**Kick-off: framing and corner crimping machine for solar modules**

Small module factories are asking us for a machine that presses an aluminium frame onto a solar laminate and crimps its four corners. We expect to build 60 a year, each for one customer. It is a middle-priced product: it must cost clearly less than an automatic line.

**Work**
- Modules run from 1,200 x 850 mm to the 72-cell format of 1,956 x 992 mm, and weigh up to 35 kg.
- Frames are four mitred profiles, 30 to 50 mm high, with an inner flange up to 35 mm wide. The wall to be crimped lies 10 to 17 mm from the outside face. Operators can start profiles and corner keys on the laminate by hand.
- Pressing a long profile home takes up to 2 kN. Driving a corner key home takes up to 3.5 kN, with both corners of an end going together. Crimping takes 20 kN at each corner.
- Output is up to 200 modules a shift, with powered movements taking no more than 30 s per module.
- Finished diagonals agree within 2 mm. Laminate and anodised faces stay unmarked.

**Use**
- One operator loads and runs it, with the laminate 850 to 950 mm above the floor.
- Sizes change about twice a week. One person should manage a change in 20 minutes.
- The operator's hands must be out of danger whenever anything moves under power. An emergency stop must be within reach at both ends.
- It works indoors, among aluminium chips.

**Installation**
- Floor space is 2.1 x 4.1 m, and mass at most 1,300 kg, for the customers' forklifts.
- Supply is 380 V three-phase at 16 A, and air at 6 bar.

## Design

**Three pressing jobs, very different forces**

The long profiles need 2 kN, an end with two corner keys needs 7 kN, and each corner then needs 20 kN. Four crimps at once could load the machine far more than all the rest, so where that force closes decides the structure.

If the crimp force ran through the beams, 25 kN on each 45° diagonal would push each cross beam along the bed with about 36 kN. I close it inside each corner unit instead. The bed then sees only the pressing force.

**Hand-set width and length, powered strokes**

A fixed press for each format is rigid, but the customer would need several. Motors on every setting axis would suit an automatic line, not two changes a week. So the settings are made by hand, and only short strokes are powered.

Two cross beams carry two diagonal heads each. The left heads are fixed across the width. The right ones ride on saddles moved by Tr24 x 5 screws with handwheels. Going from 850 to 992 mm takes 28 turns. The thread locks itself: its lead angle is about 4°, below the friction angle of steel on bronze.

The near beam follows an anchor carriage on 40 mm supported shafts. The far beam is bolted and pinned in one place for every size, up to 2,004 mm. Standing 300 mm nearer, it would serve modules only up to 1,704 mm. One person could not move it between two stations, as it weighs over 200 kg with its heads. From 2,004 down to 1,200 mm the anchor moves 804 mm, and the lock bars allow 25 x 50 = 1,250 mm.

**Holding 8.8 kN without a friction clamp**

Two 40 mm oil cylinders at 35 bar close the near beam: 2 x 1,257 mm² x 3.5 MPa = 8.8 kN. Friction clamps on the shafts could slip and spoil the length. Two 20 mm bolts drop into bars drilled every 50 mm instead, each at 4.4 kN / 314 mm² = 14 MPa in shear. Nuts on the cylinder rods set any length between two holes.

The frame is pressed about 242 mm above the cylinders. On bearings 270 mm apart, that gives 8.8 x 242 / 270 / 2 = 3.9 kN on each near-beam block, so these are 13 kN self-aligning ball bushings. The anchor's blocks stand only 90 mm apart and the bolts pull 148 mm below the cylinders, which gives 7.2 kN each. The anchor is light to push, so it has plain PTFE-lined blocks. Half of the blocks on both carriages are pulled up, which loads them at their open side, and the makers' ratings that way must be had before release. All have wipers or seals against chips.

**Beams that must not twist**

A head pressed at 4.4 kN, 259 mm above the beam's middle, twists the beam with 1,140 N m. I weld the beam as a closed box of four flats, 250 mm wide. In shear it carries 1,140 N m / (2 x 9,380 mm² x 8 mm) = 7.6 MPa. The same flats without the floor would be about 60 times softer in torsion.

The bed has two 90 x 90 x 6 tubes, 760 mm between centres, with rail pads welded on. Each side takes about 1.87 kN m, or 32 MPa at its underside. Bending spreads the seats by roughly 2 mm at full closing force, so the rod nuts must be set on a trial frame.

**A corner unit that pulls**

At 6 bar, 20 kN would need an air cylinder of over 200 mm bore, and the head is 148 mm wide. A 50 mm hydraulic block cylinder with a 22 mm rod, pulling at 160 bar, gives 1,583 mm² x 16 MPa = 25.3 kN.

The cylinder lies below the frame. It pulls a ram whose blade stands inside the corner, against a V seat outside. A 4 mm high tenon takes the seat's thrust into the cylinder's keyway.

The blade is 55.5 mm above the rod, which makes 1,400 N m. A tongue 49.9 x 31.9 mm on the ram carries this at about 165 MPa, so the ram is 42CrMo4 at 30 HRC. With up to 198 mm of tongue in the guide, the couple is at least 7.1 kN. At 10 kN on each bearing and a friction of 0.15, and with a tenth lost in the cylinder, 25.3 x 0.9 - 3 = 19.8 kN reaches the blade. The ram floats on the rod, which keeps side load off the cylinder.

The blade is hardened O1 tool steel, held by two M6 screws for replacement. Their low heads end 18.3 mm above the seat's ledge, 3.7 mm under the laminate when the balls are set to 22 mm for a 30 mm frame. Stop screws set the crimp depth.

**Getting the module in and out**

Each seat stands back 25 mm along its diagonal for loading. A 100 mm air cylinder feeds the whole crimp unit forward with 4.7 kN. At full closing force the frame pushes back along the diagonal with 4.4 x cos 45° = 3.1 kN, so the seat stays forward. Cast-iron gibs take the sideways part.

With the ram open and the seat back, the blade edges stand 88 mm inside the frame's outer faces. After the near beam opens by 50 mm, 38 mm remain there. A 35 mm flange can be lifted past.

**Supporting and squaring the panel**

Two middle beams carry six nylon balls, about 57 N each under a 35 kg module. The balls screw up and down for frame height. Each beam also has a fixed datum post and a 50 mm air pusher, so its pressing force closes within the beam. Together the two give 2.36 kN. Two more pushers on the near beam seat the short profiles against posts on the far beam. All their pads are acetal.

The side pushers let go before the near beam moves. Otherwise the module would drag the middle beams, which have one bearing on each rail. Steel shoes clamp these beams to the shafts, and the grip does not pass through the ball bushings.

**Making sixty a year**

Sawn, laser-cut and milled stock needs no casting patterns or dies, and suits 60 machines. Structural parts are S235. Rail pads, decks and carriage seats carry 0.5 mm to grind away after welding and straightening, and their holes come after that. The trough-shaped ram guide is milled from continuous-cast ductile iron, with a bronze liner as its roof.

Rails, bearings, cylinders, lead screws, valves and controls are bought.

**Oil, air and two hands**

A 1.5 kW two-stage pump gives 12 L/min for free travel and 4.5 L/min at 160 bar. The four rams close at about 32 mm/s free and 12 mm/s under load. One high-pressure stage alone would take 12 s for the 138 mm stroke.

A cable chain takes oil, air and sensor lines to the anchor. Lines to the saddles and the side pushers hang in loops, to allow for their settings.

The console has two-hand buttons on an ISO 13851 type III C relay, with centres 272 mm apart in guards. Releasing either one stops every working cylinder. Emergency stops sit on the console at the far end and at both ends of the near beam.

The lock bolts are outside this circuit, as a lever moves them by air and spring, and a finger fits into their 22 mm holes. So a steel block under each lock cylinder reaches down to 3 mm above the bar, and a sheet shield closes the holes from below, 5 mm under it. The holes begin at least 14 mm inside these gaps; ISO 13857 asks for 10 mm at slots up to 6 mm.

**Assembly and service**

The bed is welded, machined and painted, then gets its power pack, rails and cabinet. The anchor's bearing blocks, the near beam and the middle beams slide on from the far end before the rail stops close it. The far beam is bolted down, the diagonals are made equal, and then it is pinned. Heads are built on the bench, set on two pins and held by four M10 screws reached from above. Chain and lines come last.

**Check against the brief**

- **Module sizes:** met, up to 2,004 x 1,053 mm. Wider formats would need longer cross beams.
- **Frame sections:** met for height. A 35 mm flange clears the ram's neck by only 1 mm at full crimp depth, and the open blade by 3 mm. In a wall 10 mm from the outside face the blade goes only about 1.5 mm deep, so that crimp is to be tested.
- **Forces:** with a tenth off for cylinder friction, met at a key, with 4.0 kN, but missed at a blade, with 19.8 kN. The pump and relief valve must give about 170 bar, and the ram be worked out again for it. A long profile gets 2.12 kN, but only at a full 6 bar; below 5.7 bar at the pushers, these need a larger bore.
- **Cycle:** met by calculation, at about 19 s of powered movement. That leaves time for 200 modules a shift; handling and blade life are to be tested.
- **One operator:** open for loading. A 35 kg module is over the 25 kg reference mass of ISO 11228-1, so the customer must be asked for a lifting aid.
- **Diagonals within 2 mm:** to be tested. The saddles have no position readout and must get one, and the bed's spread must be set out.
- **Unmarked surfaces:** to be tested. The corner seats are blackened steel, without pads, against anodised faces; if they mark, they need plastic facings.
- **Size change:** to be tested. The far beam stays bolted down for every size. Where the middle beams best carry a 1,200 mm module is to be tested.
- **Working height:** met, at 889 to 911 mm.
- **Floor space:** met as drawn, about 1.83 x 3.66 m with handwheel grip and chain loop. With the screens and light curtains it stays open until the curtains' distance is worked out.
- **Mass:** estimated at 1,036 kg as drawn, to be weighed with the screens and light curtains.
- **Supply:** met, at 1.9 kW from 380 V, about 4 A of the 16 A, and 6 bar air.
- **Hand safety:** met at the lock bolts, but not shown for the operator at the working strokes. A two-hand button is only about 0.4 m from the far left bridge, so the stopping time must show that ISO 13855 is kept, or the console must move. It is missed for a second person, who has no guard. Fixed screens must close both ends, and light curtains along both sides must stop every working cylinder; their distance is to be worked out from the stopping time, with only 0.27 m of floor width left, and the screens' width follows from it.
- **Emergency stops:** met at the far end, but missed at the near end. The two on the near beam sit on its inner face, only about 620 mm above the floor. They must move to the outside of the near screen, about 1 m up, so that nobody reaches past a head for them.
- **Chips:** rail bearings are wiped or sealed; the open ram guides and lead screws are to be tested, and so are the shields under the lock bars, which catch what falls through the holes.
- **Cost:** not costed; it must be set against an automatic line's price before release.

I have yet to draw the screens, light curtains and moved stops. No machine is released for building until those three are in.

design.py (build123d, millimetres) builds the pieces and their assembly, and ends with product, the parts list, where each made piece names the folder of its shop programs. Part 1 of 4:

FILE: design.py
"""Four-head framing and corner crimping machine for solar modules.

X runs along the cross beams toward the handwheels, Y along the bed away from the cable chain.
"""
import functools
import math
from collections import defaultdict, namedtuple
from contextlib import contextmanager

from build123d import *


# ---- Stock: sheet and plate gauges, and tubes as (across, high, wall, corner radius)
SHEET, HEAVY_SHEET, CAP_T, THIN_PLATE, PLATE, THICK_PLATE = 1.52, 2.28, 3.04, 4.76, 6.35, 9.53
BEND_R, HEAVY_BEND_R, HOOD_R = 2, 3, 4
BED_TUBE, MEMBER_TUBE = (90, 90, 6, 12), (80, 60, 5, 7.5)
MID_TUBE, RISER_TUBE, PEDESTAL_TUBE, BEARER_TUBE = (80, 50, 6, 9), (60, 60, 4, 6), (150, 250, 4, 8), (80, 60, 6, 12)
VENT = 5  # lets the air out of closed tubes in welding
GROUND = 0.5  # comes off the seats of rails, carriages and heads once their weldment is straightened

# ---- Bed
BED_X, BED_TOP, BED_SIDE = 380, 493, BED_TUBE[0]
BED_LENGTH = 3200
BED_GAP = 2 * BED_X - BED_SIDE
RAIL_PAD, RAIL_PAD_END = (80, 8 - GROUND), 3030
BEAM_TOP = BED_TOP - RAIL_PAD[1]
BEAM_Z = BEAM_TOP - BED_SIDE / 2
LEG_Y = (790, 2200)
LEG_FOOT, LEG_PLATE_T = 24, 25
LEG_LENGTH = BEAM_TOP - BED_SIDE - LEG_FOOT - LEG_PLATE_T
STRETCHER_Z, LOW_MEMBER_Z, CHAIN_MEMBER_Z = 130, 140, 280
STRETCHER_LENGTH = LEG_Y[1] - LEG_Y[0] - BED_SIDE
TOP_MEMBER_Z, END_MEMBER_Y = 355, BED_LENGTH - 40
DECK_Z = LOW_MEMBER_Z + MEMBER_TUBE[1] / 2
BEARER_Y, PACK_X, PACK_BOLT_X = (1680, 2110), 160, 120
FOOT_D, FOOT_PAD = 120, 10
END_PLATE_H, STOP_SCREW_X, STOP_SCREW_Z = 152, 20, 46
STOP_H, STOP_T, STOP_BEVEL, STOP_REBATE = 140, 50, (17, 32), END_PLATE_H - BED_SIDE + 0.5
BUFFER_D, BUFFER_L, BUFFER_Z = 25, 30, 108

# ---- Supported shafts and their open bearings, to the SBR40 and SBR25 catalogue sizes
Rail = namedtuple("Rail", "d centre base flange gauge screw top block_w block_l block_h pattern bolt")
LONG = Rail(40, 48, 75, 9, 55, 8, 90, 90, 90, 65, 65, 10)
CROSS = Rail(25, 33, 55, 6, 35, 6, 60, 60, 65, 45, 40, 6)
BUSHING_D, BUSHING_PLAY = 58, 0.04
LONG_RAIL_Y = (52, 2338)  # of each pair of rails, the second is tightened as the carriage runs along it
RAIL_STOP_D = 64
LONG_RAIL_SCREWS = [145 + 300 * k for k in range(8)]
CROSS_RAIL_X, CROSS_RAIL_Y = (-335, 912), 93
CROSS_RAIL_SCREWS = [-310 + 200 * k for k in range(7)]
SLIDE_Z, SLIDE_T = BED_TOP + LONG.top, 12

# ---- Anchor carriage, its lock and the closing cylinders
ANCHOR_Y, ANCHOR_W, ANCHOR_T = 240, 180, 20
ANCHOR_L, ANCHOR_TOP = 2 * BED_X + BED_SIDE, SLIDE_Z + ANCHOR_T
RIB_X, RIB, RIB_SCREW_Y = 200, (15, 170, 70), 42
LOCK_X, LOCK_Y, LOCK_BODY, LOCK_SCREWS = 292, 195, (80, 70, 65), (60, 50)
BOLT_D, BOLT_HOLE, BOLT_STROKE, LOCK_PITCH, LOCK_HOLES = 20, 22, 16, 50, 26
LOCK_BAR, LOCK_BAR_TOP, LOCK_BAR_END = (75, 50, 8), BED_TOP - 2, 25
LOCK_BAR_LENGTH = (LOCK_HOLES - 1) * LOCK_PITCH + 2 * LOCK_BAR_END
LOCK_BAR_Y = LOCK_Y - LOCK_PITCH - LOCK_BAR_END + LOCK_BAR_LENGTH / 2
LOCK_BAR_SCREWS, LOCK_SCREW_DROP = [150 * k for k in range(-4, 5)], 30
BOLT_GUARD, SHIELD_GAP = (24, 38), 5  # keep fingers from the lock bolts, above and below the bar
CLOSE_X, CLOSE_Z, CLOSE_BODY, CLOSE_LENGTH = 280, 635, 60, 140  # the cylinders pass over the anchor plate as the rod nuts are run in
CLOSE_BORE, CLOSE_STROKE = 40, 50
CLOSE_PAD, CLOSE_SCREWS = (100, 15, 60), (80, 36)
LUG_BASE, LUG_POST, LUG_T, LUG_SCREW_X = (100, 15), (56, 60), 36, 39
VALVE_AT, VALVE_BODY, VALVE_SCREW_Y = (170, 215), (32, 70, 36), 27
HEADER_Y, HEADER, HEADER_SCREW_X = 255, (176, 30, 40), 80
LINE_X = [14 * (k - 4.5) for k in range(10)]
SENSORS, CRIMP_OPEN, CRIMP_SHUT, FEED_BACK, PUSH_BACK, FEED_ON, PUSH_ON, LOCK_AIR, CLOSE_ON, CLOSE_BACK = LINE_X

# ---- Cross beams; y counts from a beam's middle toward the module
NEAR_Y, FAR_Y, CROSS_X = 625, 2860, (-570, 917)
CROSS_W, DECK_T, FLOOR_T, WEB, DECK_LAND = 250, 10, 8, (8, 30), -350  # a box of four flats
CARRIAGE_TOP = SLIDE_Z + SLIDE_T
CROSS_BOTTOM = CARRIAGE_TOP - GROUND
WEB_Z = CROSS_BOTTOM + FLOOR_T + WEB[1] / 2
CROSS_TOP = WEB_Z + WEB[1] / 2 + DECK_T - GROUND
TABLE_Z = CROSS_TOP + CROSS.top
CARRIAGE_Y, CARRIAGE_X = (480, 843), (228, 425)
CARRIAGE_MID, CARRIAGE_BLOCK_Y = sum(CARRIAGE_Y) / 2, 135
CARRIAGE_BOLTS = [(x, y) for x in (245, 410) for y in (-60, 60)]
STAND_Y, STAND_FOOT_Y, STAND_BOLTS = (2670, 2990), (2642, 3018), (LONG.gauge, 354)  # for modules to 2004 long
STAND_FOOT_T, STAND_PIN_Y = SLIDE_T - GROUND, STAND_BOLTS[1] / 2
PEDESTAL_AT, PEDESTAL_PLATE = (-485, 0), ((-610, -410), (-125, 135))
SADDLE_T, SADDLE_STOCK = 12, 12.7
SADDLE_OUTLINE = [(490, -125), (622, -125), (622, 135), (255, 135), (255, 110)]
SADDLE_BLOCKS = [(524, -CROSS_RAIL_Y), (589.5, -CROSS_RAIL_Y), (330, CROSS_RAIL_Y), (589.5, CROSS_RAIL_Y)]
SADDLE_CLAMP_X, CLAMP_SCREW = 530, (10, 35)
HUB, HUB_X, HUB_SCREW_X = (196, 18, 30), -127, 90
STOP_BOX, STOP_BOX_X, STOP_BOX_SCREW_X = (68, 52), (-510, 850), 42  # an emergency stop at each end of the near beam

# ---- Width screws
SCREW_Z, SCREW_D, SCREW_LEAD = CROSS_TOP + 30, 24, 5
SCREW_RISE = SCREW_Z - CROSS_TOP
HOUSING, HOUSING_X, HOUSING_SCREW_Y = (30, 90, 58), (-335, 878), 33
BEARING, BEARING_SHOULDER, BEARING_WALL = (17, 40, 12), 33, 6  # 6203 and 7203
COVER_SIDE, COVER_SCREWS = 56, 44
HOLDER, HOLDER_X, HOLDER_SCREW_Y = (40, 90, 55), 433, 36
NUT_D, NUT_L, NUT_FLANGE, NUT_SCREW_Y = 36, 42, (10, 66, 46), 25.5
SLEEVE_X, SLEEVE_D, SPIGOT, PIN_D = 765, 34, (16, 40), 6
COLLAR_D, JOURNAL_THREAD, WHEEL_BORE, WHEEL_X, HUB_L = 24, 16, 14, 926, 30
RELIEF = (13.7, 3.15)  # behind the journal's thread
KEY, KEY_SEAT = (20, 5, 5), 3  # DIN 6885
WHEEL_D, WHEEL_RIM, WHEEL_DISH, WHEEL_SCALLOP, GRIP_R, GRIP = 125, 18, 36, (70, 5), 48, (20, 62)
TAIL_X = HOUSING_X[0] + HOUSING[0] - BEARING_WALL

# ---- Heads; x counts along the diagonal from the rear edge, z from the top of the base
HEAD_X, HEAD_Y, HEAD_ANGLE = (-722, 642), -160, 45
BASE = (460, 148, 25)
HEAD_Z = TABLE_Z + SADDLE_T + BASE[2]
BASE_DOWELS, DOWEL = [(287, -40), (287, 40)], (8, 30)
BRACKET_X, BRACKET_H, BRACKET_T, CHEEK_TOP, BRACKET_FOOT_T = 92, 206, 12.7, 47, 15
BRACKET_SCREWS = [(x, y) for x in (22, 68) for y in (-38, 38)]
FEED_Z = 148
Air = namedtuple("Air", "bore stroke side cap length pattern screw rod boss reach thread")
FEED = Air(100, 25, 112, 30, 135, 84, 10, 25, 45, 80, 20)
PUSH = Air(50, 50, 62, 25, 120, 48, 6, 20, 32, 78, 16)
BRIDGE_X, BRIDGE_W, BRIDGE_Z, COLUMN_X, BRIDGE_TOE, ARCH_R = (150, 340), 94, (25, 173), 193, (234, 56), 9
GIB_X, GIB, GIB_Y, GIB_SCREWS = 340, (200, 23.5, 55), 65, (-85, -25, 25, 85)
BASE_SCREWS = [(GIB_X + x, j * GIB_Y) for x in GIB_SCREWS[:2] for j in (-1, 1)]  # through gib and base, into the pedestal plate or saddle
KEEPER_SCREWS = [(GIB_X + x, j * GIB_Y) for x in GIB_SCREWS[2:] for j in (-1, 1)]
WING, SLIDE_PLAY, LINER_T = (112, 12), 0.12, 5
GIB_PLAY = 0.05  # beside each wing; the gibs are set to it in their screw holes
TONGUE, TONGUE_X, GUIDE_FLOOR = (50, 32), 262, 8
GUIDE_H = GUIDE_FLOOR + TONGUE[1]
BLOCK_X, BLOCK_W, BLOCK_H = (260, 460), 100, 75
BLOCK_TOP = GUIDE_H + LINER_T + BLOCK_H
CRIMP_Z = BLOCK_TOP - BLOCK_H / 2
BRIDGE_SCREWS, SEAT_SCREWS = [[(x, j * 36) for j in (-1, 1)] for x in (318, 415)]  # through the crimp cylinder, into the guide
KEYWAY_X, KEYWAY, TENON = 362, (12, 4.5), (11.95, 4)
CRIMP_BORE, CRIMP_ROD, CRIMP_TRAVEL, CRIMP_RESERVE = 50, 22, 140, 2
CRIMP_STROKE = CRIMP_TRAVEL - CRIMP_RESERVE  # takes the blades 88 inside the frame: clear of a 35 flange, also once the beam has opened
PORT_X, SENSOR_X = (290, 386), 340
RAM_X, RAM_T, RAM_W, RAM_SLOPE, NECK_W = 469, 46, 90, (108, 124), 36
BLADE_Z, SHOULDER_T = 133, 14
ROD_THREAD, ROD_SLEEVE, SLEEVE_FLANGE, ROD_WASHER, ROCKER = 16, 24, (40, 8), (17, 30, 3), (25, 44, 11.5)
ROD_FLOAT, ROD_END_PLAY = 1, 0.5  # the ram floats on the rod, so that the cylinder takes no side load
DEPTH_SCREW, DEPTH_SCREW_AT = (12, 80), (33, 100)  # sets the blade for inner walls 10 to 17 from the frame's outside
BLADE, BLADE_HOLLOW, BLADE_SCREWS = (72, 34, 10), 34, (50, 63)
BLADE_X = RAM_X + RAM_T - SHOULDER_T - BLADE[0]
SEAT_BACK, SEAT_APEX, SEAT_END, SEAT_W, SEAT_RELIEF = 372, 400, 445, 110, 12
SEAT_LEDGE, SEAT_TAIL, SEAT_TOP = 128, 142, 158
RAMP = (12, 3)  # lifts a sagging corner onto the ledge
LEAD_IN = 0.5  # other edges are broken by hand, and drawn sharp

# ---- Pushers and datum posts
POST, POST_BEVEL, POST_AXIS = (70, 20, 200), 12, 166
PAD_D, PAD_L, PAD_THREAD, PAD_EDGE = 45, 38, 22, 2
TABLE_L, PUSH_TABLE_W, PUSH_BLOCK_X, PUSH_CLAMP_X = 256, 100, -17, 33
TABLE_STOP = (10, -10)  # from a table's left edge: a screw under the left one meets the tail bearing's cover
END_PUSHER_X, FAR_DATUM_X = (-172, 52), (-185, 205)
DATUM, DATUM_PAD, DATUM_SCREWS, DATUM_SCREW_DROP = (60, 25, 212), (50, 20, 60), (28, 26), 24
PAD_SLEEVE = 10  # keeps the screws from crushing the pad
PAD_LEAD_IN = 4
DATUM_TABLE_X, DATUM_BLOCK_X = (-95, 35), -62.5
CORNER = (SEAT_APEX + FEED.stroke) * math.cos(math.radians(HEAD_ANGLE))  # the closed corner, from a head's rear edge

# ---- Middle beams
MID_Y, MID_X, MID_BOTTOM = (1440, 1850), (-510, 915), 655
MID_TOP = MID_BOTTOM + MID_TUBE[1]
MID_FOOT_X, MID_FOOT_Y, MID_CLAMP_Y = (250, 425), (-85, 45), -65
SHOE, SHOE_Z, SHOE_MOUTH, SHOE_PLAY = (70, 30), (LONG.top - LONG.block_h, LONG.top - 1), 26, 0.2
RISER_X, RISER_SIDE, RISER_SCREW_Y = 284, 60, 16
SLOT_X, SLOT_BAR, SLOT_GAP, SLOT_REBATE = (-85, 835), (25, 20), 22, (7, 12)
SLOT_SCREWS, SLOT_SCREW_Y = [-60 + 290 * k for k in range(4)], 27
SIDE_TABLE_X, SIDE_TABLE_W, SIDE_POST_X = (470, 690), 72, 575
SLOT_NUT, SLOT_NUT_X, SIDE_SCREWS, SLOT_STOP_X = (35, 11), (480, 625), (505, 600), 830
DATUM_FOOT_X, DATUM_FOOT_W, DATUM_FOOT_SCREWS = (-505, -405), 70, [(x, y) for x in (-492, -418) for y in (-18, 18)]
BALL_X, BALL_TOP, BALL_D, CUP = [-220 + 274 * k for k in range(3)], 898, 25, (38, 28)
STEM_D, STEM_STUD, STEM_THREAD, TOMMY = 20, (12, 65), 22, (6, 40)
CUP_STUD, CUP_GAP = (10, 40), 14  # screws up and down for frames 30 to 50 high
STEM_L = BALL_TOP - CUP[1] - 8 - CUP_GAP - MID_TOP

# ---- Cable chain
CHAIN_PITCH, CHAIN_H, CHAIN_INSIDE, CHAIN_PLATE, CHAIN_LINKS, CHAIN_BEND = 65, 44, 140, 5, 21, 31
CHAIN_SHELF, CHAIN_SHELF_Z = (200, (660, 800)), CHAIN_MEMBER_Z + MEMBER_TUBE[1] / 2
CHAIN_END, CHAIN_SCREWS, CHAIN_RISE = (40, 100), [(x, y) for x in (-50, 50) for y in (58, 86)], 26
CHAIN_FIXED, CHAIN_MOVING = (625, CHAIN_SHELF_Z - CHAIN_RISE), (110, ANCHOR_TOP + CHAIN_RISE)
STAY = (20, 3)

# ---- Cabinet, console and the units under the bed
CABINET_Y, CABINET_Z, CABINET, DOOR_DEPTH, DOOR_GAP = 1700, 312, (900, 356, 116), 11, 2
CABINET_RIM, MULLION = 16, 84
CABINET_SCREWS = [(x, z) for x in (-380, 380) for z in (BEAM_Z - CABINET_Z, -155)]
DOOR_W, HINGE_RISE = (CABINET[0] - DOOR_GAP) / 2, 100
DOOR_SCREW_IN, DOOR_SCREW_RISE, SPACER = 16, 120, (12, 10)
GASKET, GASKET_IN = (10, 14), (4, 28)  # from the door's outer edges and from its free edge
DIN_RAIL, DIN_X, DIN_RISE, DIN_SCREWS = (360, 35, 7.5), 234, 30, (-170, 0, 170)  # EN 60715
GLAND_X, GLAND_RISE = [-340 + 45 * k for k in range(6)], -95
CONDUIT_AT = (-110, 75)
EARTH_AT, BOND_AT, DOOR_STUD = (400, -100), (-340, CABINET_SCREWS[0][1]), (60 - DOOR_W / 2, 12)
INLET_AT, ISOLATOR_AT, BUTTON_HOLE = (-70, 60), (120, 55), 22.5
CONSOLE_AT, CONSOLE_DEPTH = (-425, BED_LENGTH + 10, 626), 175
CONSOLE_OUTLINE = [(-215, 0), (180, 0), (180, 50), (45, 150), (-215, 150)]
CONSOLE_COVER = [(-205, 6), (168, 6), (168, 15), (49, 103), (-205, 103)]
CONSOLE_WINDOW, WINDOW_R = [(-178, 19), (128, 19), (128, 28), (45, 85), (-178, 85)], 4
CONSOLE_SCREWS, CONSOLE_PLATE = [(-192, 19), (-192, 90), (39, 95), (143, 18)], 140
BUTTON_X, BUTTON_Z, STOP_BUTTON_Z = (-172, -91, -36, 19, 100), 46, 112
GUARD_TUBE, GUARD_L = (70, 70, 2, 4), 60  # the outer buttons lie over 260 apart and 48 deep in these, to ISO 13851
CONSOLE_BUTTONS = [(x, BUTTON_Z) for x in BUTTON_X] + [(BUTTON_X[2], STOP_BUTTON_Z)]
CONSOLE_GLAND = (BUTTON_X[1], 0)
TRAY, TRAY_Y = (190, 30), (LEG_Y[0] - 30, BEARER_Y[0] - 20)
SHELF_X, TERMINAL_AT, AIR_SET_AT = (-300, -20), (-140, 1860), (-240, 2060)
TERMINAL_SCREWS, AIR_SET_SCREWS = [(-112, 0), (112, 0)], [(-40, 0), (40, 0)]
TANK = (320, 370, 225)

# ---- Screws
PITCH = {5: 0.8, 6: 1, 8: 1.25, 10: 1.5, 12: 1.75, 16: 2, 20: 2.5}
FINE = 1.5
CLEARANCE = {5: 5.5, 6: 6.6, 8: 9, 10: 11, 12: 13.5}
COUNTERBORE = {5: 10, 6: 11, 8: 15, 10: 18, 12: 20}
HEAD_D = {5: 8.5, 6: 10, 8: 13, 10: 16, 12: 18}
HEX_KEY = {5: 4, 6: 5, 8: 6, 10: 8, 12: 10}
BUTTON_HEAD = {6: (10.5, 3.3, 4)}  # ISO 7380: across, high, key
NUT_FLATS = {5: 8, 6: 10, 10: 16, 12: 18, 16: 24, 20: 30}

RIGHT, LEFT, BACK, FRONT, UP, DOWN = (1, 0, 0), (-1, 0, 0), (0, 1, 0), (0, -1, 0), (0, 0, 1), (0, 0, -1)
STEEL, C45, ALLOY, DC01 = "mild steel S235", "steel C45", "alloy steel 42CrMo4", "steel DC01"
BRONZE, IRON, DUCTILE, ACETAL = "phosphor bronze", "cast iron", "ductile iron", "acetal (POM)"
WHITE, BLACK, GREEN, CREAM = "#dfe2dc paint", "blackened steel", "#4f8062 paint", "#e6e2c4 plastic"

# ======================================================================== Features

PIECES, MAKERS, HOLES, _cut = {}, {}, {}, []


def piece(name, **data):
    """Lists a piece, builds it once, and keeps the holes and threads that were put in it."""

    def listed(make):
        @functools.cache
        @functools.wraps(make)
        def build():
            _cut.clear()
            part = make()
            HOLES[name] = list(_cut)
            return part

        build.title, PIECES[name], MAKERS[name] = name, data, build
        return build

    return listed


def made(name, material, finish):
    return piece(name, folder=name.lower().replace(" ", "_"), material=material, finish=finish)


def bought(name, sold_as, finish, grams, material="steel"):
    return piece(name, bought=sold_as, finish=finish, grams=grams, material=material)


def grid(a, b):
    """The corners of a rectangle about the origin."""
    return [(i * a / 2, j * b / 2) for i in (-1, 1) for j in (-1, 1)]


def about(size, middle=0):
    return middle - size / 2, middle + size / 2


def mirrored(right):
    """The corners of a symmetric outline, from those of its right half."""
    return right + [(-x, y) for x, y in right[::-1]]


def slab(x, y, z, mode=Mode.ADD):
    """A box between the given limits."""
    with Locations((min(x), min(y), min(z))):
        Box(abs(x[1] - x[0]), abs(y[1] - y[0]), abs(z[1] - z[0]), align=Align.MIN, mode=mode)


def boss(points, way, d, length, mode=Mode.ADD):
    """A cylinder from each point along the way."""
    with Locations(*[Plane(p, z_dir=way) for p in points]):
        Cylinder(d / 2, length, align=(Align.CENTER, Align.CENTER, Align.MIN), mode=mode)


def outline(plane, points, rounds=None):
    """A polygon on a plane; rounds gives the radius at some of its corners, by their number."""
    with BuildSketch(plane) as sketch:
        with BuildLine():
            Polyline(*points, close=True)
        make_face()
        for k, radius in (rounds or {}).items():
            fillet(sketch.vertices().sort_by_distance((*points[k], 0))[0], radius)
    return sketch.sketch


def tube_section(plane, tube):
    across, high, wall, radius = tube
    with BuildSketch(plane) as sketch:
        RectangleRounded(across, high, radius)
        RectangleRounded(across - 2 * wall, high - 2 * wall, radius - wall, mode=Mode.SUBTRACT)
    return sketch.sketch


def channel_section(plane, width, depth, t):
    """A bent U that stands on the plane's x axis; width and depth are outside sizes."""
    w = width / 2
    points = [(-w, depth), (-w, 0), (w, 0), (w, depth), (w - t, depth), (w - t, t), (t - w, t), (t - w, depth)]
    bend = BEND_R if t == SHEET else HEAVY_BEND_R
    return outline(plane, points, {1: bend + t, 2: bend + t, 5: bend, 6: bend})


def turned(profile):
    """Revolves (radius, z) corners about Z."""
    revolve(outline(Plane.XZ, profile), Axis.Z)


def note(points, way, **sizes):
    _cut.extend(dict(at=tuple(p), way=way, **sizes) for p in points)


def drilled(points, way, d, depth, blind=False):
    boss(points, way, d, depth, Mode.SUBTRACT)
    note(points, way, kind="drill", d=d, depth=depth, blind=blind)


def lead_in(points, way, d, width=LEAD_IN):
    with Locations(*[Plane(p, z_dir=way) for p in points]):
        Cone(d / 2 + width, d / 2, width, align=(Align.CENTER, Align.CENTER, Align.MIN), mode=Mode.SUBTRACT)


def bored(points, way, d, depth, blind=False, mouth=LEAD_IN):
    """A hole that fits, with a lead-in."""
    boss(points, way, d, depth, Mode.SUBTRACT)
    lead_in(points, way, d, mouth)
    note(points, way, kind="bore", d=d, depth=depth, blind=blind, mouth=mouth)


def tapped(points, way, m, depth, blind=False, pitch=None):
    """A thread at its major diameter; a blind one is drilled three pitches deeper."""
    pitch = pitch or PITCH[m]
    core = round(m - pitch + 0.001, 1)
    boss(points, way, m, depth, Mode.SUBTRACT)
    if blind:
        boss(points, way, core, depth + 3 * pitch, Mode.SUBTRACT)
    note(points, way, kind="tap", d=core, m=m, pitch=pitch, depth=depth, blind=blind)


def screw_holes(points, way, m, depth, head="plain", tag=None, d=None):
    """Clearance holes for screws whose heads stand on the face ("plain"), in a counterbore ("bore") or flush ("sink")."""
    d = d or CLEARANCE[m]
    boss(points, way, d, depth, Mode.SUBTRACT)
    sunk = m + 1 if head == "bore" else 0
    if head == "bore":
        boss(points, way, COUNTERBORE[m], sunk, Mode.SUBTRACT)
    if head == "sink":
        lead_in(points, way, d, (2.24 * m - d) / 2)
    note(points, way, kind="screw", d=d, m=m, depth=depth, blind=False, head=head, sunk=sunk, tag=tag)


def threaded(at, way, m, length, pitch=None):
    """Lists an outside thread on a shank that is already there."""
    note([at], way, kind="male", m=m, pitch=pitch or PITCH[m], depth=length)


def under_head(points, x, side):
    """Where points of a head's base fall on a cross beam; x is its rear edge, side 1 on the left and -1 on the right."""
    c, s = math.cos(math.radians(HEAD_ANGLE)), math.sin(math.radians(HEAD_ANGLE))
    return [(x + side * (u * c - v * s), HEAD_Y + u * s + v * c) for u, v in points]


# ======================================================================== Bed

def rail_and_stand_holes(top, depth, zero=0):
    """Threads that go through pad and tube at once, after welding; it gives the place of the stand's pin. zero is the piece's origin on the bed."""
    stand = sum(STAND_FOOT_Y) / 2 - zero
    tapped([(i * LONG.gauge / 2, y - zero, top) for i in (-1, 1) for y in LONG_RAIL_SCREWS], DOWN, LONG.screw, depth)
    tapped([(x, stand + y, top) for x, y in grid(*STAND_BOLTS)], DOWN, 8, depth)
    return [(0, stand + STAND_PIN_Y, top)]


RAIL_PAD_Y = (LONG_RAIL_Y[0] + RAIL_PAD_END) / 2


@made("Rail pad", STEEL, WHITE)
def make_rail_pad():
    """The seat of a long rail and of the far beam's stand; both pads are ground in one plane and left bare."""
    wide, t = RAIL_PAD
    with BuildPart() as pad:
        with BuildSketch():
            Rectangle(wide, RAIL_PAD_END - LONG_RAIL_Y[0])
        extrude(amount=t)
        bored(rail_and_stand_holes(t, t, RAIL_PAD_Y), DOWN, DOWEL[0], t)
    return pad.part


def bed_beam(side):
    """Along Y about its own axis; side is 1 on the right."""
    half, wall = BED_SIDE / 2, BED_TUBE[2]
    with BuildPart() as beam:
        extrude(tube_section(Plane.ZX.offset(THICK_PLATE), BED_TUBE), BED_LENGTH - THICK_PLATE, dir=BACK)
        drilled(rail_and_stand_holes(half, wall), DOWN, CLEARANCE[DOWEL[0]], wall)
        height = LOCK_BAR_TOP - LOCK_SCREW_DROP - BEAM_Z
        tapped([(-side * half, LOCK_BAR_Y + y, height) for y in LOCK_BAR_SCREWS], (side, 0, 0), 8, wall)
        if side > 0:
            tapped([(half, CABINET_Y + x, 0) for x, z in CABINET_SCREWS if z > 0], LEFT, 8, wall)
            tapped([(half, CABINET_Y + BOND_AT[0], 0)], LEFT, 6, wall)
    return beam.part


@made("Right bed beam", STEEL, WHITE)
def make_right_bed_beam():
    return bed_beam(1)


@made("Left bed beam", STEEL, WHITE)
def make_left_bed_beam():
    return bed_beam(-1)


@made("Leg", STEEL, WHITE)
def make_leg():
    with BuildPart() as leg:
        extrude(tube_section(Plane.XY, BED_TUBE), LEG_LENGTH, dir=UP)
    return leg.part


@made("Leg plate", STEEL, WHITE)
def make_leg_plate():
    with BuildPart() as plate:
        with BuildSketch():
            Circle(FOOT_D / 2)
        extrude(amount=LEG_PLATE_T)
        tapped([(0, 0, 0)], UP, 20, LEG_PLATE_T)
    return plate.part


def stretcher(holes):
    with BuildPart() as tube:
        extrude(tube_section(Plane.ZX, BED_TUBE), STRETCHER_LENGTH / 2, both=True)
        if holes:
            tapped(holes, LEFT, 8, BED_TUBE[2])
        drilled([(0, 0, -BED_SIDE / 2)], UP, VENT, BED_TUBE[2])
    return tube.part


@made("Right stretcher", STEEL, WHITE)
def make_right_stretcher():
    return stretcher([(BED_SIDE / 2, CABINET_Y + x - sum(LEG_Y) / 2, CABINET_Z + z - STRETCHER_Z) for x, z in CABINET_SCREWS if z < 0])


@made("Left stretcher", STEEL, WHITE)
def make_left_stretcher():
    return stretcher([])


@made("Cross member", STEEL, WHITE)
def make_cross_member():
    with BuildPart() as tube:
        extrude(tube_section(Plane.YZ, MEMBER_TUBE), BED_GAP / 2, both=True)
        drilled([(0, 0, -MEMBER_TUBE[1] / 2)], UP, VENT, MEMBER_TUBE[2])
    return tube.part


@made("Bearer", STEEL, WHITE)
def make_bearer():  # carries the power pack
    with BuildPart() as tube:
        extrude(tube_section(Plane.YZ, BEARER_TUBE), BED_GAP / 2, both=True)
        tapped([(PACK_X + i * PACK_BOLT_X, 0, BEARER_TUBE[1] / 2) for i in (-1, 1)], DOWN, 8, BEARER_TUBE[2])
    return tube.part


@made("Bed end plate", STEEL, WHITE)
def make_bed_end_plate():
    """Closes a beam's near end and backs the stop block; y counts up from the beam's underside."""
    half, r = BED_SIDE / 2, BED_TUBE[3]
    with BuildPart() as plate:
        extrude(outline(Plane.XY, [(-half, 0), (half, 0), (half, END_PLATE_H), (-half, END_PLATE_H)], {0: r, 1: r}), THICK_PLATE, dir=UP)
        screw_holes([(i * STOP_SCREW_X, BED_SIDE + STOP_SCREW_Z, THICK_PLATE) for i in (-1, 1)], DOWN, 10, THICK_PLATE)
    return plate.part


@made("Tube cap", STEEL, WHITE)
def make_tube_cap():
    with BuildPart() as cap:
        with BuildSketch():
            RectangleRounded(BED_SIDE, BED_SIDE, BED_TUBE[3])
        extrude(amount=CAP_T)
        drilled([(0, 0, CAP_T)], DOWN, VENT, CAP_T)
    return cap.part


@made("Stop block", STEEL, WHITE)
def make_stop_block():
    half, (across, down) = BED_SIDE / 2, STOP_BEVEL
    face = [(-half, 0), (half, 0), (half, STOP_H - down), (half - across, STOP_H), (across - half, STOP_H), (-half, STOP_H - down)]
    with BuildPart() as stop:
        extrude(outline(Plane.XZ, face), STOP_T, dir=BACK)
        slab(about(BED_SIDE), (0, THICK_PLATE), (0, STOP_REBATE), Mode.SUBTRACT)
        tapped([(i * STOP_SCREW_X, THICK_PLATE, STOP_SCREW_Z) for i in (-1, 1)], BACK, 10, 20, blind=True)
        tapped([(0, STOP_T, BUFFER_Z)], FRONT, 8, 14, blind=True)
    return stop.part


@made("Rail stop", STEEL, BLACK)
def make_rail_stop():
    """Keeps the blocks on a long rail's far end."""
    with BuildPart() as stop:
        with BuildSketch():
            Circle(RAIL_STOP_D / 2)
        extrude(amount=PLATE)
        screw_holes([(0, 0, PLATE)], DOWN, 10, PLATE)
    return stop.part


@made("Lock bar", STEEL, "black paint")
def make_lock_bar():
    """An angle along Y with its heel on the axis; the leg that takes the bolt points to +Z, the other to +X."""
    wide, high, t = LOCK_BAR
    with BuildPart() as bar:
        extrude(outline(Plane.XZ, [(0, 0), (high, 0), (high, t), (t, t), (t, wide), (0, wide)]), LOCK_BAR_LENGTH / 2, both=True)
        drilled([(0, (k - (LOCK_HOLES - 1) / 2) * LOCK_PITCH, BED_GAP / 2 - LOCK_X) for k in range(LOCK_HOLES)], RIGHT, BOLT_HOLE, t)
        screw_holes([(LOCK_SCREW_DROP, y, t) for y in LOCK_BAR_SCREWS], DOWN, 8, t)
    return bar.part


@made("Lock shield", DC01, "black paint")
def make_lock_shield():
    """Closes a lock bar's holes from below; it is drawn in the bar's own axes, and the bar's screws hold it."""
    (wide, high, t), s = LOCK_BAR, HEAVY_SHEET
    top = t + SHIELD_GAP
    section = [(top, t), (high, t), (high, t + s), (top + s, t + s), (top + s, wide), (top, wide)]
    with BuildPart() as shield:
        extrude(outline(Plane.XZ, section, {0: HEAVY_BEND_R + s, 3: HEAVY_BEND_R}), LOCK_BAR_LENGTH / 2, both=True)
        screw_holes([(LOCK_SCREW_DROP, y, t + s) for y in LOCK_BAR_SCREWS], DOWN, 8, s)
    return shield.part


@made("Chain shelf", STEEL, WHITE)
def make_chain_shelf():
    """In the bed's x and y; the chain's fixed end hangs under it."""
    with BuildPart() as shelf:
        slab(about(CHAIN_SHELF[0]), CHAIN_SHELF[1], (0, PLATE))
        tapped([(x, CHAIN_FIXED[0] + y, 0) for x, y in CHAIN_SCREWS], UP, 6, PLATE)
    return shelf.part


@made("Hose tray", DC01, WHITE)
def make_hose_tray():
    with BuildPart() as tray:
        extrude(channel_section(Plane.XZ, *TRAY, HEAVY_SHEET), (TRAY_Y[1] - TRAY_Y[0]) / 2, both=True)
    return tray.part


@made("Valve shelf", STEEL, WHITE)
def make_valve_shelf():
    """In the bed's x and y."""
    with BuildPart() as shelf:
        slab(SHELF_X, (BEARER_Y[0] + 5, BEARER_Y[1] + 20), (0, PLATE))
        for (x, y), screws in ((TERMINAL_AT, TERMINAL_SCREWS), (AIR_SET_AT, AIR_SET_SCREWS)):
            tapped([(x + i, y + j, PLATE) for i, j in screws], DOWN, 6, PLATE)
    return shelf.part


# ======================================================================== Anchor carriage

@made("Anchor plate", STEEL, WHITE)
def make_anchor_plate():
    top = ANCHOR_T
    with BuildPart() as plate:
        with BuildSketch():
            Rectangle(ANCHOR_L, ANCHOR_W)
        extrude(amount=top)
        blocks = grid(2 * BED_X, LONG.block_l)
        screw_holes([(x + i, y + j, top) for x, y in blocks for i, j in grid(LONG.pattern, LONG.pattern)], DOWN, LONG.bolt, top)
        screw_holes([(x, y, top) for x, y in grid(2 * RIB_X, 2 * RIB_SCREW_Y)], DOWN, 8, top, tag="ribs")
        tapped([(i * CLOSE_X + j * LUG_SCREW_X, 0, top) for i in (-1, 1) for j in (-1, 1)], DOWN, 10, top)
        tapped([(i * LOCK_X + x, LOCK_Y - ANCHOR_Y + y, 0) for i in (-1, 1) for x, y in grid(*LOCK_SCREWS)], UP, 8, 12.5, blind=True)
        tapped([(VALVE_AT[0], VALVE_AT[1] - ANCHOR_Y + j * VALVE_SCREW_Y, top) for j in (-1, 1)], DOWN, 5, 11, blind=True)
        tapped([(x, CHAIN_MOVING[0] - ANCHOR_Y + y, top) for x, y in CHAIN_SCREWS], DOWN, 6, 13, blind=True)
        tapped([(i * HEADER_SCREW_X, HEADER_Y - ANCHOR_Y, top) for i in (-1, 1)], DOWN, 6, 12, blind=True)
    return plate.part


@made("Anchor rib", STEEL, WHITE)
def make_anchor_rib():
    with BuildPart() as rib:
        with BuildSketch():
            Rectangle(RIB[0], RIB[1])
        extrude(amount=-RIB[2])
        tapped([(0, j * RIB_SCREW_Y, 0) for j in (-1, 1)], DOWN, 8, 17, blind=True)
    return rib.part


@made("Bolt guard", STEEL, BLACK)
def make_bolt_guard():
    """Hangs under a lock cylinder, z = 0, and ends 3 above the lock bar."""
    (wide, long, _), (high, bore) = LOCK_BODY, BOLT_GUARD
    with BuildPart() as guard:
        slab(about(wide), about(long), (-high, 0))
        drilled([(0, 0, -high)], UP, bore, high)
        screw_holes([(x, y, -high) for x, y in grid(*LOCK_SCREWS)], UP, 8, high, "bore")
    return guard.part


@made("Closing lug", STEEL, BLACK)
def make_closing_lug():
    (base, low), (post, high) = LUG_BASE, LUG_POST
    right = [(base / 2, 0), (base / 2, low), (post / 2, low), (post / 2, high)]
    with BuildPart() as lug:
        extrude(outline(Plane.XZ, mirrored(right)), LUG_T / 2, both=True)
        drilled([(0, -LUG_T / 2, CLOSE_Z - ANCHOR_TOP)], BACK, 17, LUG_T)
        screw_holes([(i * LUG_SCREW_X, 0, low) for i in (-1, 1)], DOWN, 10, low)
    return lug.part


# ======================================================================== Cross beams

@made("Cross deck", STEEL, WHITE)
def make_cross_deck():
    """In the beam's x and y; z = 0 is the ground land of both rails and both bearing housings."""
    t = DECK_T - GROUND
    rails = [j * CROSS_RAIL_Y + k * CROSS.gauge / 2 for j in (-1, 1) for k in (-1, 1)]
    with BuildPart() as deck:
        slab(CROSS_X, about(CROSS_W), (-t, GROUND))
        slab((DECK_LAND, CROSS_X[1]), about(CROSS_W), (0, GROUND), Mode.SUBTRACT)
        tapped([(x, y, 0) for y in rails for x in CROSS_RAIL_SCREWS], DOWN, CROSS.screw, t)
        tapped([(x + HOUSING[0] / 2, j * HOUSING_SCREW_Y, 0) for x in HOUSING_X for j in (-1, 1)], DOWN, 8, t)
    return deck.part


CARRIAGE_SEATS = [about(CARRIAGE_X[1] - CARRIAGE_X[0] + 4, i * sum(CARRIAGE_X) / 2) for i in (-1, 1)]


@made("Near floor", STEEL, WHITE)
def make_near_floor():
    with BuildPart() as floor:
        slab(CROSS_X, about(CROSS_W), (0, FLOOR_T))
        for seat in CARRIAGE_SEATS:
            slab(seat, about(CROSS_W), (0, GROUND), Mode.SUBTRACT)
        tapped([(i * x, CARRIAGE_MID - NEAR_Y + y, GROUND) for i in (-1, 1) for x, y in CARRIAGE_BOLTS], UP, 8, FLOOR_T - GROUND)
    return floor.part


@made("Far floor", STEEL, WHITE)
def make_far_floor():
    with BuildPart() as floor:
        slab(CROSS_X, about(CROSS_W), (0, FLOOR_T))
    return floor.part


def cross_web(units=(), spread=0):
    """In the beam's x; it has two threads for each unit that is screwed to it."""
    t, high = WEB
    with BuildPart() as web:
        slab(CROSS_X, about(t), about(high))
        for x in units:
            tapped([(x + i * spread, -t / 2, 0) for i in (-1, 1)], BACK, 5, t)
    return web.part


@made("Near outer web", STEEL, WHITE)
def make_near_outer_web():
    return cross_web([HUB_X], HUB_SCREW_X)


@made("Near inner web", STEEL, WHITE)
def make_near_inner_web():
    return cross_web(STOP_BOX_X, STOP_BOX_SCREW_X)


@made("Far outer web", STEEL, WHITE)
def make_far_outer_web():
    return cross_web([-HUB_X], HUB_SCREW_X)


@made("Far inner web", STEEL, WHITE)
def make_far_inner_web():
    return cross_web()


def end_cap(wide, high, radius):
    with BuildPart() as cap:
        with BuildSketch():
            RectangleRounded(wide, high, radius)
        extrude(amount=CAP_T)
    return cap.part


@made("Cross cap", STEEL, WHITE)
def make_cross_cap():
    return end_cap(CROSS_W - FLOOR_T, WEB[1] + FLOOR_T, 2)


@made("Carriage plate", STEEL, BLACK)
def make_carriage_plate():
    """The right one, in the bed's x; the left one is turned about Z."""
    with BuildPart() as plate:
        slab(CARRIAGE_X, about(CARRIAGE_Y[1] - CARRIAGE_Y[0]), (0, SLIDE_T))
        holes = [(BED_X + x, j * CARRIAGE_BLOCK_Y + y, SLIDE_T) for j in (-1, 1) for x, y in grid(LONG.pattern, LONG.pattern)]
        screw_holes(holes, DOWN, LONG.bolt, SLIDE_T, "sink")
        screw_holes([(x, y, 0) for x, y in CARRIAGE_BOLTS], UP, 8, SLIDE_T, tag="tube")
    return plate.part


@made("Cylinder pad", STEEL, WHITE)
def make_cylinder_pad():
    with BuildPart() as pad:
        with BuildSketch():
            Rectangle(CLOSE_PAD[0], CLOSE_PAD[2])
        extrude(amount=CLOSE_PAD[1])
        tapped([(x, y, CLOSE_PAD[1]) for x, y in grid(*CLOSE_SCREWS)], DOWN, 8, CLOSE_PAD[1])
    return pad.part


@made("Stand tube", STEEL, WHITE)
def make_stand_tube():  # under the far beam
    with BuildPart() as tube:
        extrude(tube_section(Plane.ZX, BED_TUBE), (STAND_Y[1] - STAND_Y[0]) / 2 - CAP_T, both=True)
    return tube.part


@made("Stand foot", STEEL, WHITE)
def make_stand_foot():
    with BuildPart() as foot:
        with BuildSketch():
            Rectangle(BED_SIDE, STAND_FOOT_Y[1] - STAND_FOOT_Y[0])
        extrude(amount=STAND_FOOT_T)
        screw_holes([(x, y, STAND_FOOT_T) for x, y in grid(*STAND_BOLTS)], DOWN, 8, STAND_FOOT_T)
        bored([(0, STAND_PIN_Y, STAND_FOOT_T)], DOWN, DOWEL[0], STAND_FOOT_T)
    return foot.part


@made("Pedestal tube", STEEL, WHITE)
def make_pedestal_tube():
    with BuildPart() as tube:
        extrude(tube_section(Plane.XY, PEDESTAL_TUBE), CROSS.top - GROUND, dir=UP)
    return tube.part


@made("Pedestal plate", STEEL, WHITE)
def make_pedestal_plate():
    """In the near beam's x and y; it is turned over for the far beam."""
    with BuildPart() as plate:
        slab(*PEDESTAL_PLATE, about(SADDLE_T))
        tapped([(x, y, SADDLE_T / 2) for x, y in under_head(BASE_SCREWS, HEAD_X[0], 1)], DOWN, 10, SADDLE_T)
        bored([(x, y, SADDLE_T / 2) for x, y in under_head(BASE_DOWELS, HEAD_X[0], 1)], DOWN, DOWEL[0], SADDLE_T)
    return plate.part


def saddle(side):
    """In the beam's x and y; side is 1 on the near beam and -1 on the far one."""
    top = SADDLE_T
    with BuildPart() as plate:
        extrude(outline(Plane.XY, [(x, side * y) for x, y in SADDLE_OUTLINE]), top, dir=UP)
        holes = [(x + i, side * y + j, top) for x, y in SADDLE_BLOCKS for i, j in grid(CROSS.pattern, CROSS.pattern)]
        screw_holes(holes, DOWN, CROSS.bolt, top, "bore")
        screw_holes([(HOLDER_X + HOLDER[0] / 2, j * HOLDER_SCREW_Y, top) for j in (-1, 1)], DOWN, 8, top, "sink", tag="nut")
        tapped([(x, side * y, top) for x, y in under_head(BASE_SCREWS, HEAD_X[1], -1)], DOWN, 10, top)
        bored([(x, side * y, top) for x, y in under_head(BASE_DOWELS, HEAD_X[1], -1)], DOWN, DOWEL[0], top)
        tapped([(SADDLE_CLAMP_X, side * CROSS_RAIL_Y, top)], DOWN, CLAMP_SCREW[0], top)
    return plate.part


@made("Near saddle", STEEL, BLACK)
def make_near_saddle():
    return saddle(1)


@made("Far saddle", STEEL, BLACK)
def make_far_saddle():
    return saddle(-1)


@made("Nut holder", STEEL, BLACK)
def make_nut_holder():
    """About the screw's axis, X; the nut finds its own place in the wide hole before it is tightened."""
    top = TABLE_Z - SCREW_Z
    with BuildPart() as holder:
        slab((0, HOLDER[0]), about(HOLDER[1]), (top - HOLDER[2], top))
        drilled([(0, 0, 0)], RIGHT, NUT_D + 1, HOLDER[0])
        tapped([(0, j * NUT_SCREW_Y, 0) for j in (-1, 1)], RIGHT, 6, 12, blind=True)
        tapped([(HOLDER[0] / 2, j * HOLDER_SCREW_Y, top) for j in (-1, 1)], DOWN, 8, 16, blind=True)
    return holder.part


@made("Bearing housing", STEEL, BLACK)
def make_bearing_housing():
    """About the screw's axis, X; the seat opens toward the handwheel."""
    long, wide, high = HOUSING
    top = high - SCREW_RISE
    with BuildPart() as housing:
        slab((0, long), about(wide), (-SCREW_RISE, top))
        drilled([(long, 0, 0)], LEFT, BEARING_SHOULDER, long)
        bored([(long, 0, 0)], LEFT, BEARING[1], long - BEARING_WALL, blind=True)
        tapped([(long, y, z) for y, z in grid(COVER_SCREWS, COVER_SCREWS)], LEFT, 5, 12, blind=True)
        screw_holes([(long / 2, j * HOUSING_SCREW_Y, top) for j in (-1, 1)], DOWN, 8, high, "bore")
    return housing.part


@made("Bearing cover", STEEL, BLACK)
def make_bearing_cover():
    with BuildPart() as cover:
        with BuildSketch():
            RectangleRounded(COVER_SIDE, COVER_SIDE, 5)
        extrude(amount=PLATE)
        drilled([(0, 0, PLATE)], DOWN, BEARING_SHOULDER, PLATE)
        screw_holes([(x, y, PLATE) for x, y in grid(COVER_SCREWS, COVER_SCREWS)], DOWN, 5, PLATE)
    return cover.part


def journal_steps():
    """(diameter, z of its outer end) from the sleeve's mouth to the handwheel."""
    seat = HOUSING_X[1] + BEARING_WALL - SLEEVE_X
    return [(SLEEVE_D, seat - 8), (COLLAR_D, seat), (BEARING[0], seat + 2 * BEARING[2] - 1), (JOURNAL_THREAD, WHEEL_X - SLEEVE_X), (WHEEL_BORE - 0.02, WHEEL_X + HUB_L - SLEEVE_X)]


@made("Screw journal", C45, BLACK)
def make_screw_journal():
    """Pinned on the lead screw: its sleeve ends the saddle's travel, and it carries the thrust bearings and the wheel."""
    steps, c = journal_steps(), LEAD_IN
    profile, start = [(0, 0), (SLEEVE_D / 2 - c, 0), (SLEEVE_D / 2, c)], None
    for d, end in steps:
        profile += [(d / 2, start)] * (start is not None) + [(d / 2, end - c), (d / 2 - c, end)]
        start = end
    with BuildPart() as journal:
        turned([p for p, q in zip(profile, profile[1:] + [None]) if p != q] + [(0, start)])
        with BuildSketch(Plane.XY.offset(steps[2][1])):
            Circle(JOURNAL_THREAD / 2)
            Circle(RELIEF[0] / 2, mode=Mode.SUBTRACT)
        extrude(amount=RELIEF[1], mode=Mode.SUBTRACT)
        boss([(0, 0, 0)], UP, SPIGOT[0], SPIGOT[1] + 2, Mode.SUBTRACT)
        lead_in([(0, 0, 0)], UP, SPIGOT[0])
        bored([(SLEEVE_D / 2, 0, SPIGOT[1] / 2)], LEFT, PIN_D, SLEEVE_D)
        with BuildSketch(Plane.YZ.offset(WHEEL_BORE / 2 - KEY_SEAT)):
            with Locations((0, start - HUB_L / 2)):
                SlotOverall(KEY[0], KEY[1], rotation=90)
        extrude(amount=KEY_SEAT, mode=Mode.SUBTRACT)
        threaded((0, 0, steps[3][1]), DOWN, JOURNAL_THREAD, steps[3][1] - steps[2][1] - RELIEF[1], FINE)
    return journal.part


# ======================================================================== Heads

@made("Head base", STEEL, BLACK)
def make_head_base():
    """The ram guide slides on its faced, greased top."""
    with BuildPart() as base:
        with BuildSketch():
            Rectangle(BASE[0], BASE[1], align=(Align.MIN, Align.CENTER))
        extrude(amount=-BASE[2])
        screw_holes([(x, y, 0) for x, y in BASE_SCREWS], DOWN, 10, BASE[2])
        bored([(x, y, -BASE[2]) for x, y in BASE_DOWELS], UP, DOWEL[0], BASE[2])
        tapped([(x, y, 0) for x, y in BRACKET_SCREWS + KEEPER_SCREWS], DOWN, 10, BASE[2])
    return base.part


GIB_FLANKS, GIB_REBATE = (BASE[1] / 2 - GIB[1], BASE[1] / 2), (WING[0] / 2 + GIB_PLAY, WING[1] + SLIDE_PLAY)


@made("Side gib", IRON, WHITE)
def make_side_gib():
    """The one at +Y. Its bare, greased rebate takes side load and roll when only one profile bears in the corner seat."""
    long, _, high = GIB
    with BuildPart() as gib:
        slab(about(long), GIB_FLANKS, (0, high))
        slab(about(long), (0, GIB_REBATE[0]), (0, GIB_REBATE[1]), Mode.SUBTRACT)
        screw_holes([(x, GIB_Y, high) for x in GIB_SCREWS], DOWN, 10, high)
    return gib.part


@made("Bracket plate", STEEL, WHITE)
def make_bracket_plate():
    """Lies flat; y counts up from the head's base."""
    with BuildPart() as plate:
        with BuildSketch():
            Rectangle(BASE[1], BRACKET_H, align=(Align.CENTER, Align.MIN))
        extrude(amount=BRACKET_T)
        drilled([(0, FEED_Z, BRACKET_T)], DOWN, FEED.boss + 1, BRACKET_T)
        screw_holes([(x, FEED_Z + y, BRACKET_T) for x, y in grid(FEED.pattern, FEED.pattern)], DOWN, FEED.screw, BRACKET_T)
    return plate.part


@made("Bracket cheek", STEEL, WHITE)
def make_bracket_cheek():
    with BuildPart() as cheek:
        extrude(outline(Plane.XY, [(0, 0), (BRACKET_X, 0), (BRACKET_X, BRACKET_H), (BRACKET_X - CHEEK_TOP, BRACKET_H)]), THICK_PLATE, dir=UP)
    return cheek.part


@made("Bracket foot", STEEL, WHITE)
def make_bracket_foot():
    with BuildPart() as foot:
        with BuildSketch():
            Rectangle(BRACKET_X, BASE[1] - 2 * THICK_PLATE, align=(Align.MIN, Align.CENTER))
        extrude(amount=BRACKET_FOOT_T)
        screw_holes([(x, y, BRACKET_FOOT_T) for x, y in BRACKET_SCREWS], DOWN, 10, BRACKET_FOOT_T)
    return foot.part


@made("Bridge", C45, BLACK)
def make_bridge():
    """Takes the feed rod's push over the crimp cylinder to the tail of the corner seat."""
    (rear, front), (sole, top), (toe, instep) = BRIDGE_X, BRIDGE_Z, BRIDGE_TOE
    side = [(rear, sole), (toe, sole), (toe, instep), (COLUMN_X, instep), (COLUMN_X, BLOCK_TOP), (front, BLOCK_TOP), (front, top), (rear, top)]
    with BuildPart() as bridge:
        extrude(outline(Plane.XZ, side, {3: ARCH_R, 4: ARCH_R}), BRIDGE_W / 2, both=True)
        tapped([(rear, 0, FEED_Z)], RIGHT, FEED.thread, 26, blind=True, pitch=FINE)
        screw_holes([(x, y, top) for x, y in BRIDGE_SCREWS], DOWN, 10, top - BLOCK_TOP, "bore")
    return bridge.part


@made("Ram guide", DUCTILE, BLACK)
def make_ram_guide():
    """A trough under the crimp cylinder for the ram's tongue; its wings run under the gibs."""
    wing, flank, slot = WING[0] / 2, BLOCK_W / 2, TONGUE[0] / 2
    right = [(wing, 0), (wing, WING[1]), (flank, WING[1]), (flank, GUIDE_H), (slot, GUIDE_H), (slot, GUIDE_FLOOR)]
    with BuildPart() as guide:
        extrude(outline(Plane.YZ.offset(BLOCK_X[0]), mirrored(right)), BLOCK_X[1] - BLOCK_X[0], dir=RIGHT)
        tapped([(x, y, GUIDE_H) for x, y in BRIDGE_SCREWS + SEAT_SCREWS], DOWN, 10, 26, blind=True)
    return guide.part


@made("Guide liner", BRONZE, "bronze")
def make_guide_liner():
    """Roofs the trough; the tongue's tail bears up against it."""
    with BuildPart() as liner:
        slab(BLOCK_X, about(BLOCK_W), (0, LINER_T))
        screw_holes([(x, y, LINER_T) for x, y in BRIDGE_SCREWS + SEAT_SCREWS], DOWN, 10, LINER_T)
    return liner.part


TONGUE_Z = about(TONGUE[1] - SLIDE_PLAY, GUIDE_H - TONGUE[1] / 2)

@made("Ram", ALLOY, BLACK)
def make_ram():
    """The rod pulls its plate, and its neck rises inside the frame's corner to back the blade.

    The blade lies 55.5 above the rod: at 25.3 kN the tongue carries 1400 N m, at 165 MPa, into 198 of guide.
    """
    (low, high), end, top = TONGUE_Z, RAM_X + RAM_T, BLADE_Z + BLADE[2]
    plate = [(RAM_W / 2, low), (RAM_W / 2, RAM_SLOPE[0]), (NECK_W / 2, RAM_SLOPE[1]), (NECK_W / 2, top)]
    tongue = [(TONGUE_X, low), (end, low), (end, CRIMP_Z), (RAM_X, CRIMP_Z), (RAM_X, high), (TONGUE_X, high)]
    with BuildPart() as ram:
        extrude(outline(Plane.YZ.offset(RAM_X), mirrored(plate), {2: ARCH_R, 5: ARCH_R}), RAM_T, dir=RIGHT)
        extrude(outline(Plane.XZ, tongue, {4: ARCH_R}), (TONGUE[0] - SLIDE_PLAY) / 2, both=True)
        slab((RAM_X, end - SHOULDER_T), about(RAM_W), (BLADE_Z, top), Mode.SUBTRACT)
        drilled([(end, 0, CRIMP_Z)], LEFT, ROD_SLEEVE + 2 * ROD_FLOAT, RAM_T)
        drilled([(end, 0, CRIMP_Z)], LEFT, ROCKER[1] + 2 * ROD_FLOAT, ROCKER[2], blind=True)
        tapped([(end, j * DEPTH_SCREW_AT[0], DEPTH_SCREW_AT[1]) for j in (-1, 1)], LEFT, DEPTH_SCREW[0], RAM_T)
        tapped([(BLADE_X + x, 0, BLADE_Z) for x in BLADE_SCREWS], DOWN, 6, 15, blind=True)
    return ram.part


@made("Rod sleeve", C45, BLACK)
def make_rod_sleeve():
    """The rod's nut is tightened on it, not on the ram; z = 0 lies under its flange."""
    (flange, t), bore = SLEEVE_FLANGE, (ROD_THREAD + 0.5) / 2
    end, r, c = -RAM_T - ROD_END_PLAY, ROD_SLEEVE / 2, LEAD_IN
    with BuildPart() as sleeve:
        turned([(bore, end), (r - c, end), (r, end + c), (r, 0), (flange / 2, 0), (flange / 2, t - c), (flange / 2 - c, t), (bore, t)])
    return sleeve.part


HOLLOW_X = -math.sqrt(BLADE_HOLLOW**2 - (BLADE[1] / 2) ** 2)


@made("Crimp blade", "tool steel O1", BLACK)
def make_crimp_blade():
    """Hollow ground to two upright edges of 60 degrees at x = 0: they lance both inner walls at once, and push neither up nor aside."""
    long, wide, high = BLADE
    with BuildPart() as blade:
        with BuildSketch():
            Rectangle(long, wide, align=(Align.MIN, Align.CENTER))
            with Locations((HOLLOW_X, 0)):
                Circle(BLADE_HOLLOW, mode=Mode.SUBTRACT)
        extrude(amount=high)
        screw_holes([(x, 0, high) for x in BLADE_SCREWS], DOWN, 6, high)
    return blade.part


@made("Corner seat", ALLOY, BLACK)
def make_corner_seat():
    """A ledge and a square V for the frame's corner; its tenon takes the crimp force into the cylinder's keyway."""
    wing, lip, tail = SEAT_END - SEAT_APEX, SEAT_END + RAMP[0], BRIDGE_X[1]
    side = [(tail, BLOCK_TOP), (lip, BLOCK_TOP), (lip, SEAT_LEDGE - RAMP[1]), (SEAT_END, SEAT_LEDGE), (SEAT_END, SEAT_TOP), (SEAT_BACK, SEAT_TOP), (SEAT_BACK, SEAT_TAIL), (tail, SEAT_TAIL)]
    with BuildPart() as seat:
        extrude(outline(Plane.XZ, side), SEAT_W / 2, both=True)
        slab(about(TENON[0], KEYWAY_X), about(SEAT_W), (BLOCK_TOP - TENON[1], BLOCK_TOP))
        extrude(outline(Plane.XY.offset(SEAT_LEDGE), [(SEAT_APEX, 0), (SEAT_END, -wing), (SEAT_END, wing)]), SEAT_TOP - SEAT_LEDGE, dir=UP, mode=Mode.SUBTRACT)
        drilled([(SEAT_APEX, 0, SEAT_TOP)], DOWN, SEAT_RELIEF, SEAT_TOP - BLOCK_TOP)
        screw_holes([(x, y, SEAT_TOP) for x, y in SEAT_SCREWS], DOWN, 10, SEAT_TOP - BLOCK_TOP, "bore")
    return seat.part


# ======================================================================== Pushers, datum posts and middle beams

@made("Pusher post", STEEL, WHITE)
def make_pusher_post():
    """The cylinder sits on its face y = 0 and pushes toward +Y."""
    (wide, t, high), c = POST, POST_BEVEL
    face = [(-wide / 2, 0), (wide / 2, 0), (wide / 2, high - c), (wide / 2 - c, high), (c - wide / 2, high), (-wide / 2, high - c)]
    with BuildPart() as post:
        extrude(outline(Plane.XZ, face), t, dir=BACK)
        drilled([(0, t, POST_AXIS)], FRONT, PUSH.boss + 1, t)
        screw_holes([(x, t, POST_AXIS + z) for x, z in grid(PUSH.pattern, PUSH.pattern)], FRONT, PUSH.screw, t)
    return post.part


@made("Pusher pad", ACETAL, CREAM)
def make_pusher_pad():
    r, c = PAD_D / 2, PAD_EDGE
    with BuildPart() as pad:
        turned([(0, 0), (r - c, 0), (r, c), (r, PAD_L - c), (r - c, PAD_L), (0, PAD_L)])
        tapped([(0, 0, 0)], UP, PUSH.thread, PAD_THREAD + 2, blind=True, pitch=FINE)
    return pad.part


def rail_table(x, block_x, clamp_x):
    with BuildPart() as table:
        slab(x, about(TABLE_L), (0, SLIDE_T))
        screw_holes([(block_x + i, k * CROSS_RAIL_Y + j, SLIDE_T) for k in (-1, 1) for i, j in grid(CROSS.pattern, CROSS.pattern)], DOWN, CROSS.bolt, SLIDE_T)
        tapped([(clamp_x, CROSS_RAIL_Y, SLIDE_T)], DOWN, CLAMP_SCREW[0], SLIDE_T)
        tapped([(x[0] + TABLE_STOP[0], TABLE_STOP[1], SLIDE_T)], DOWN, 8, SLIDE_T)
    return table.part


@made("Pusher table", STEEL, WHITE)
def make_pusher_table():
    return rail_table(about(PUSH_TABLE_W), PUSH_BLOCK_X, PUSH_CLAMP_X)


@made("Datum table", STEEL, WHITE)
def make_datum_table():
    return rail_table(DATUM_TABLE_X, DATUM_BLOCK_X, 0)


@made("Datum post", STEEL, WHITE)
def make_datum_post():
    """Its pad sits on the face y = 0 and looks toward -Y."""
    wide, t, high = DATUM
    with BuildPart() as post:
        with BuildSketch():
            Rectangle(wide, t, align=(Align.CENTER, Align.MIN))
        extrude(amount=high)
        tapped([(x, 0, high - DATUM_SCREW_DROP + z) for x, z in grid(*DATUM_SCREWS)], BACK, 6, 14, blind=True)
    return post.part


@made("Datum pad", ACETAL, "#dcdcd6 plastic")
def make_datum_pad():
    """Hangs from its top edge, z = 0."""
    wide, t, high = DATUM_PAD
    with BuildPart() as pad:
        slab(about(wide), (-t, 0), (-high, 0))
        chamfer(pad.edges().filter_by(Axis.X).group_by(Axis.Z)[-1].sort_by(Axis.Y)[0], PAD_LEAD_IN)
        screw_holes([(x, -t, z - DATUM_SCREW_DROP) for x, z in grid(*DATUM_SCREWS)], BACK, 6, t, "bore", d=PAD_SLEEVE)
    return pad.part
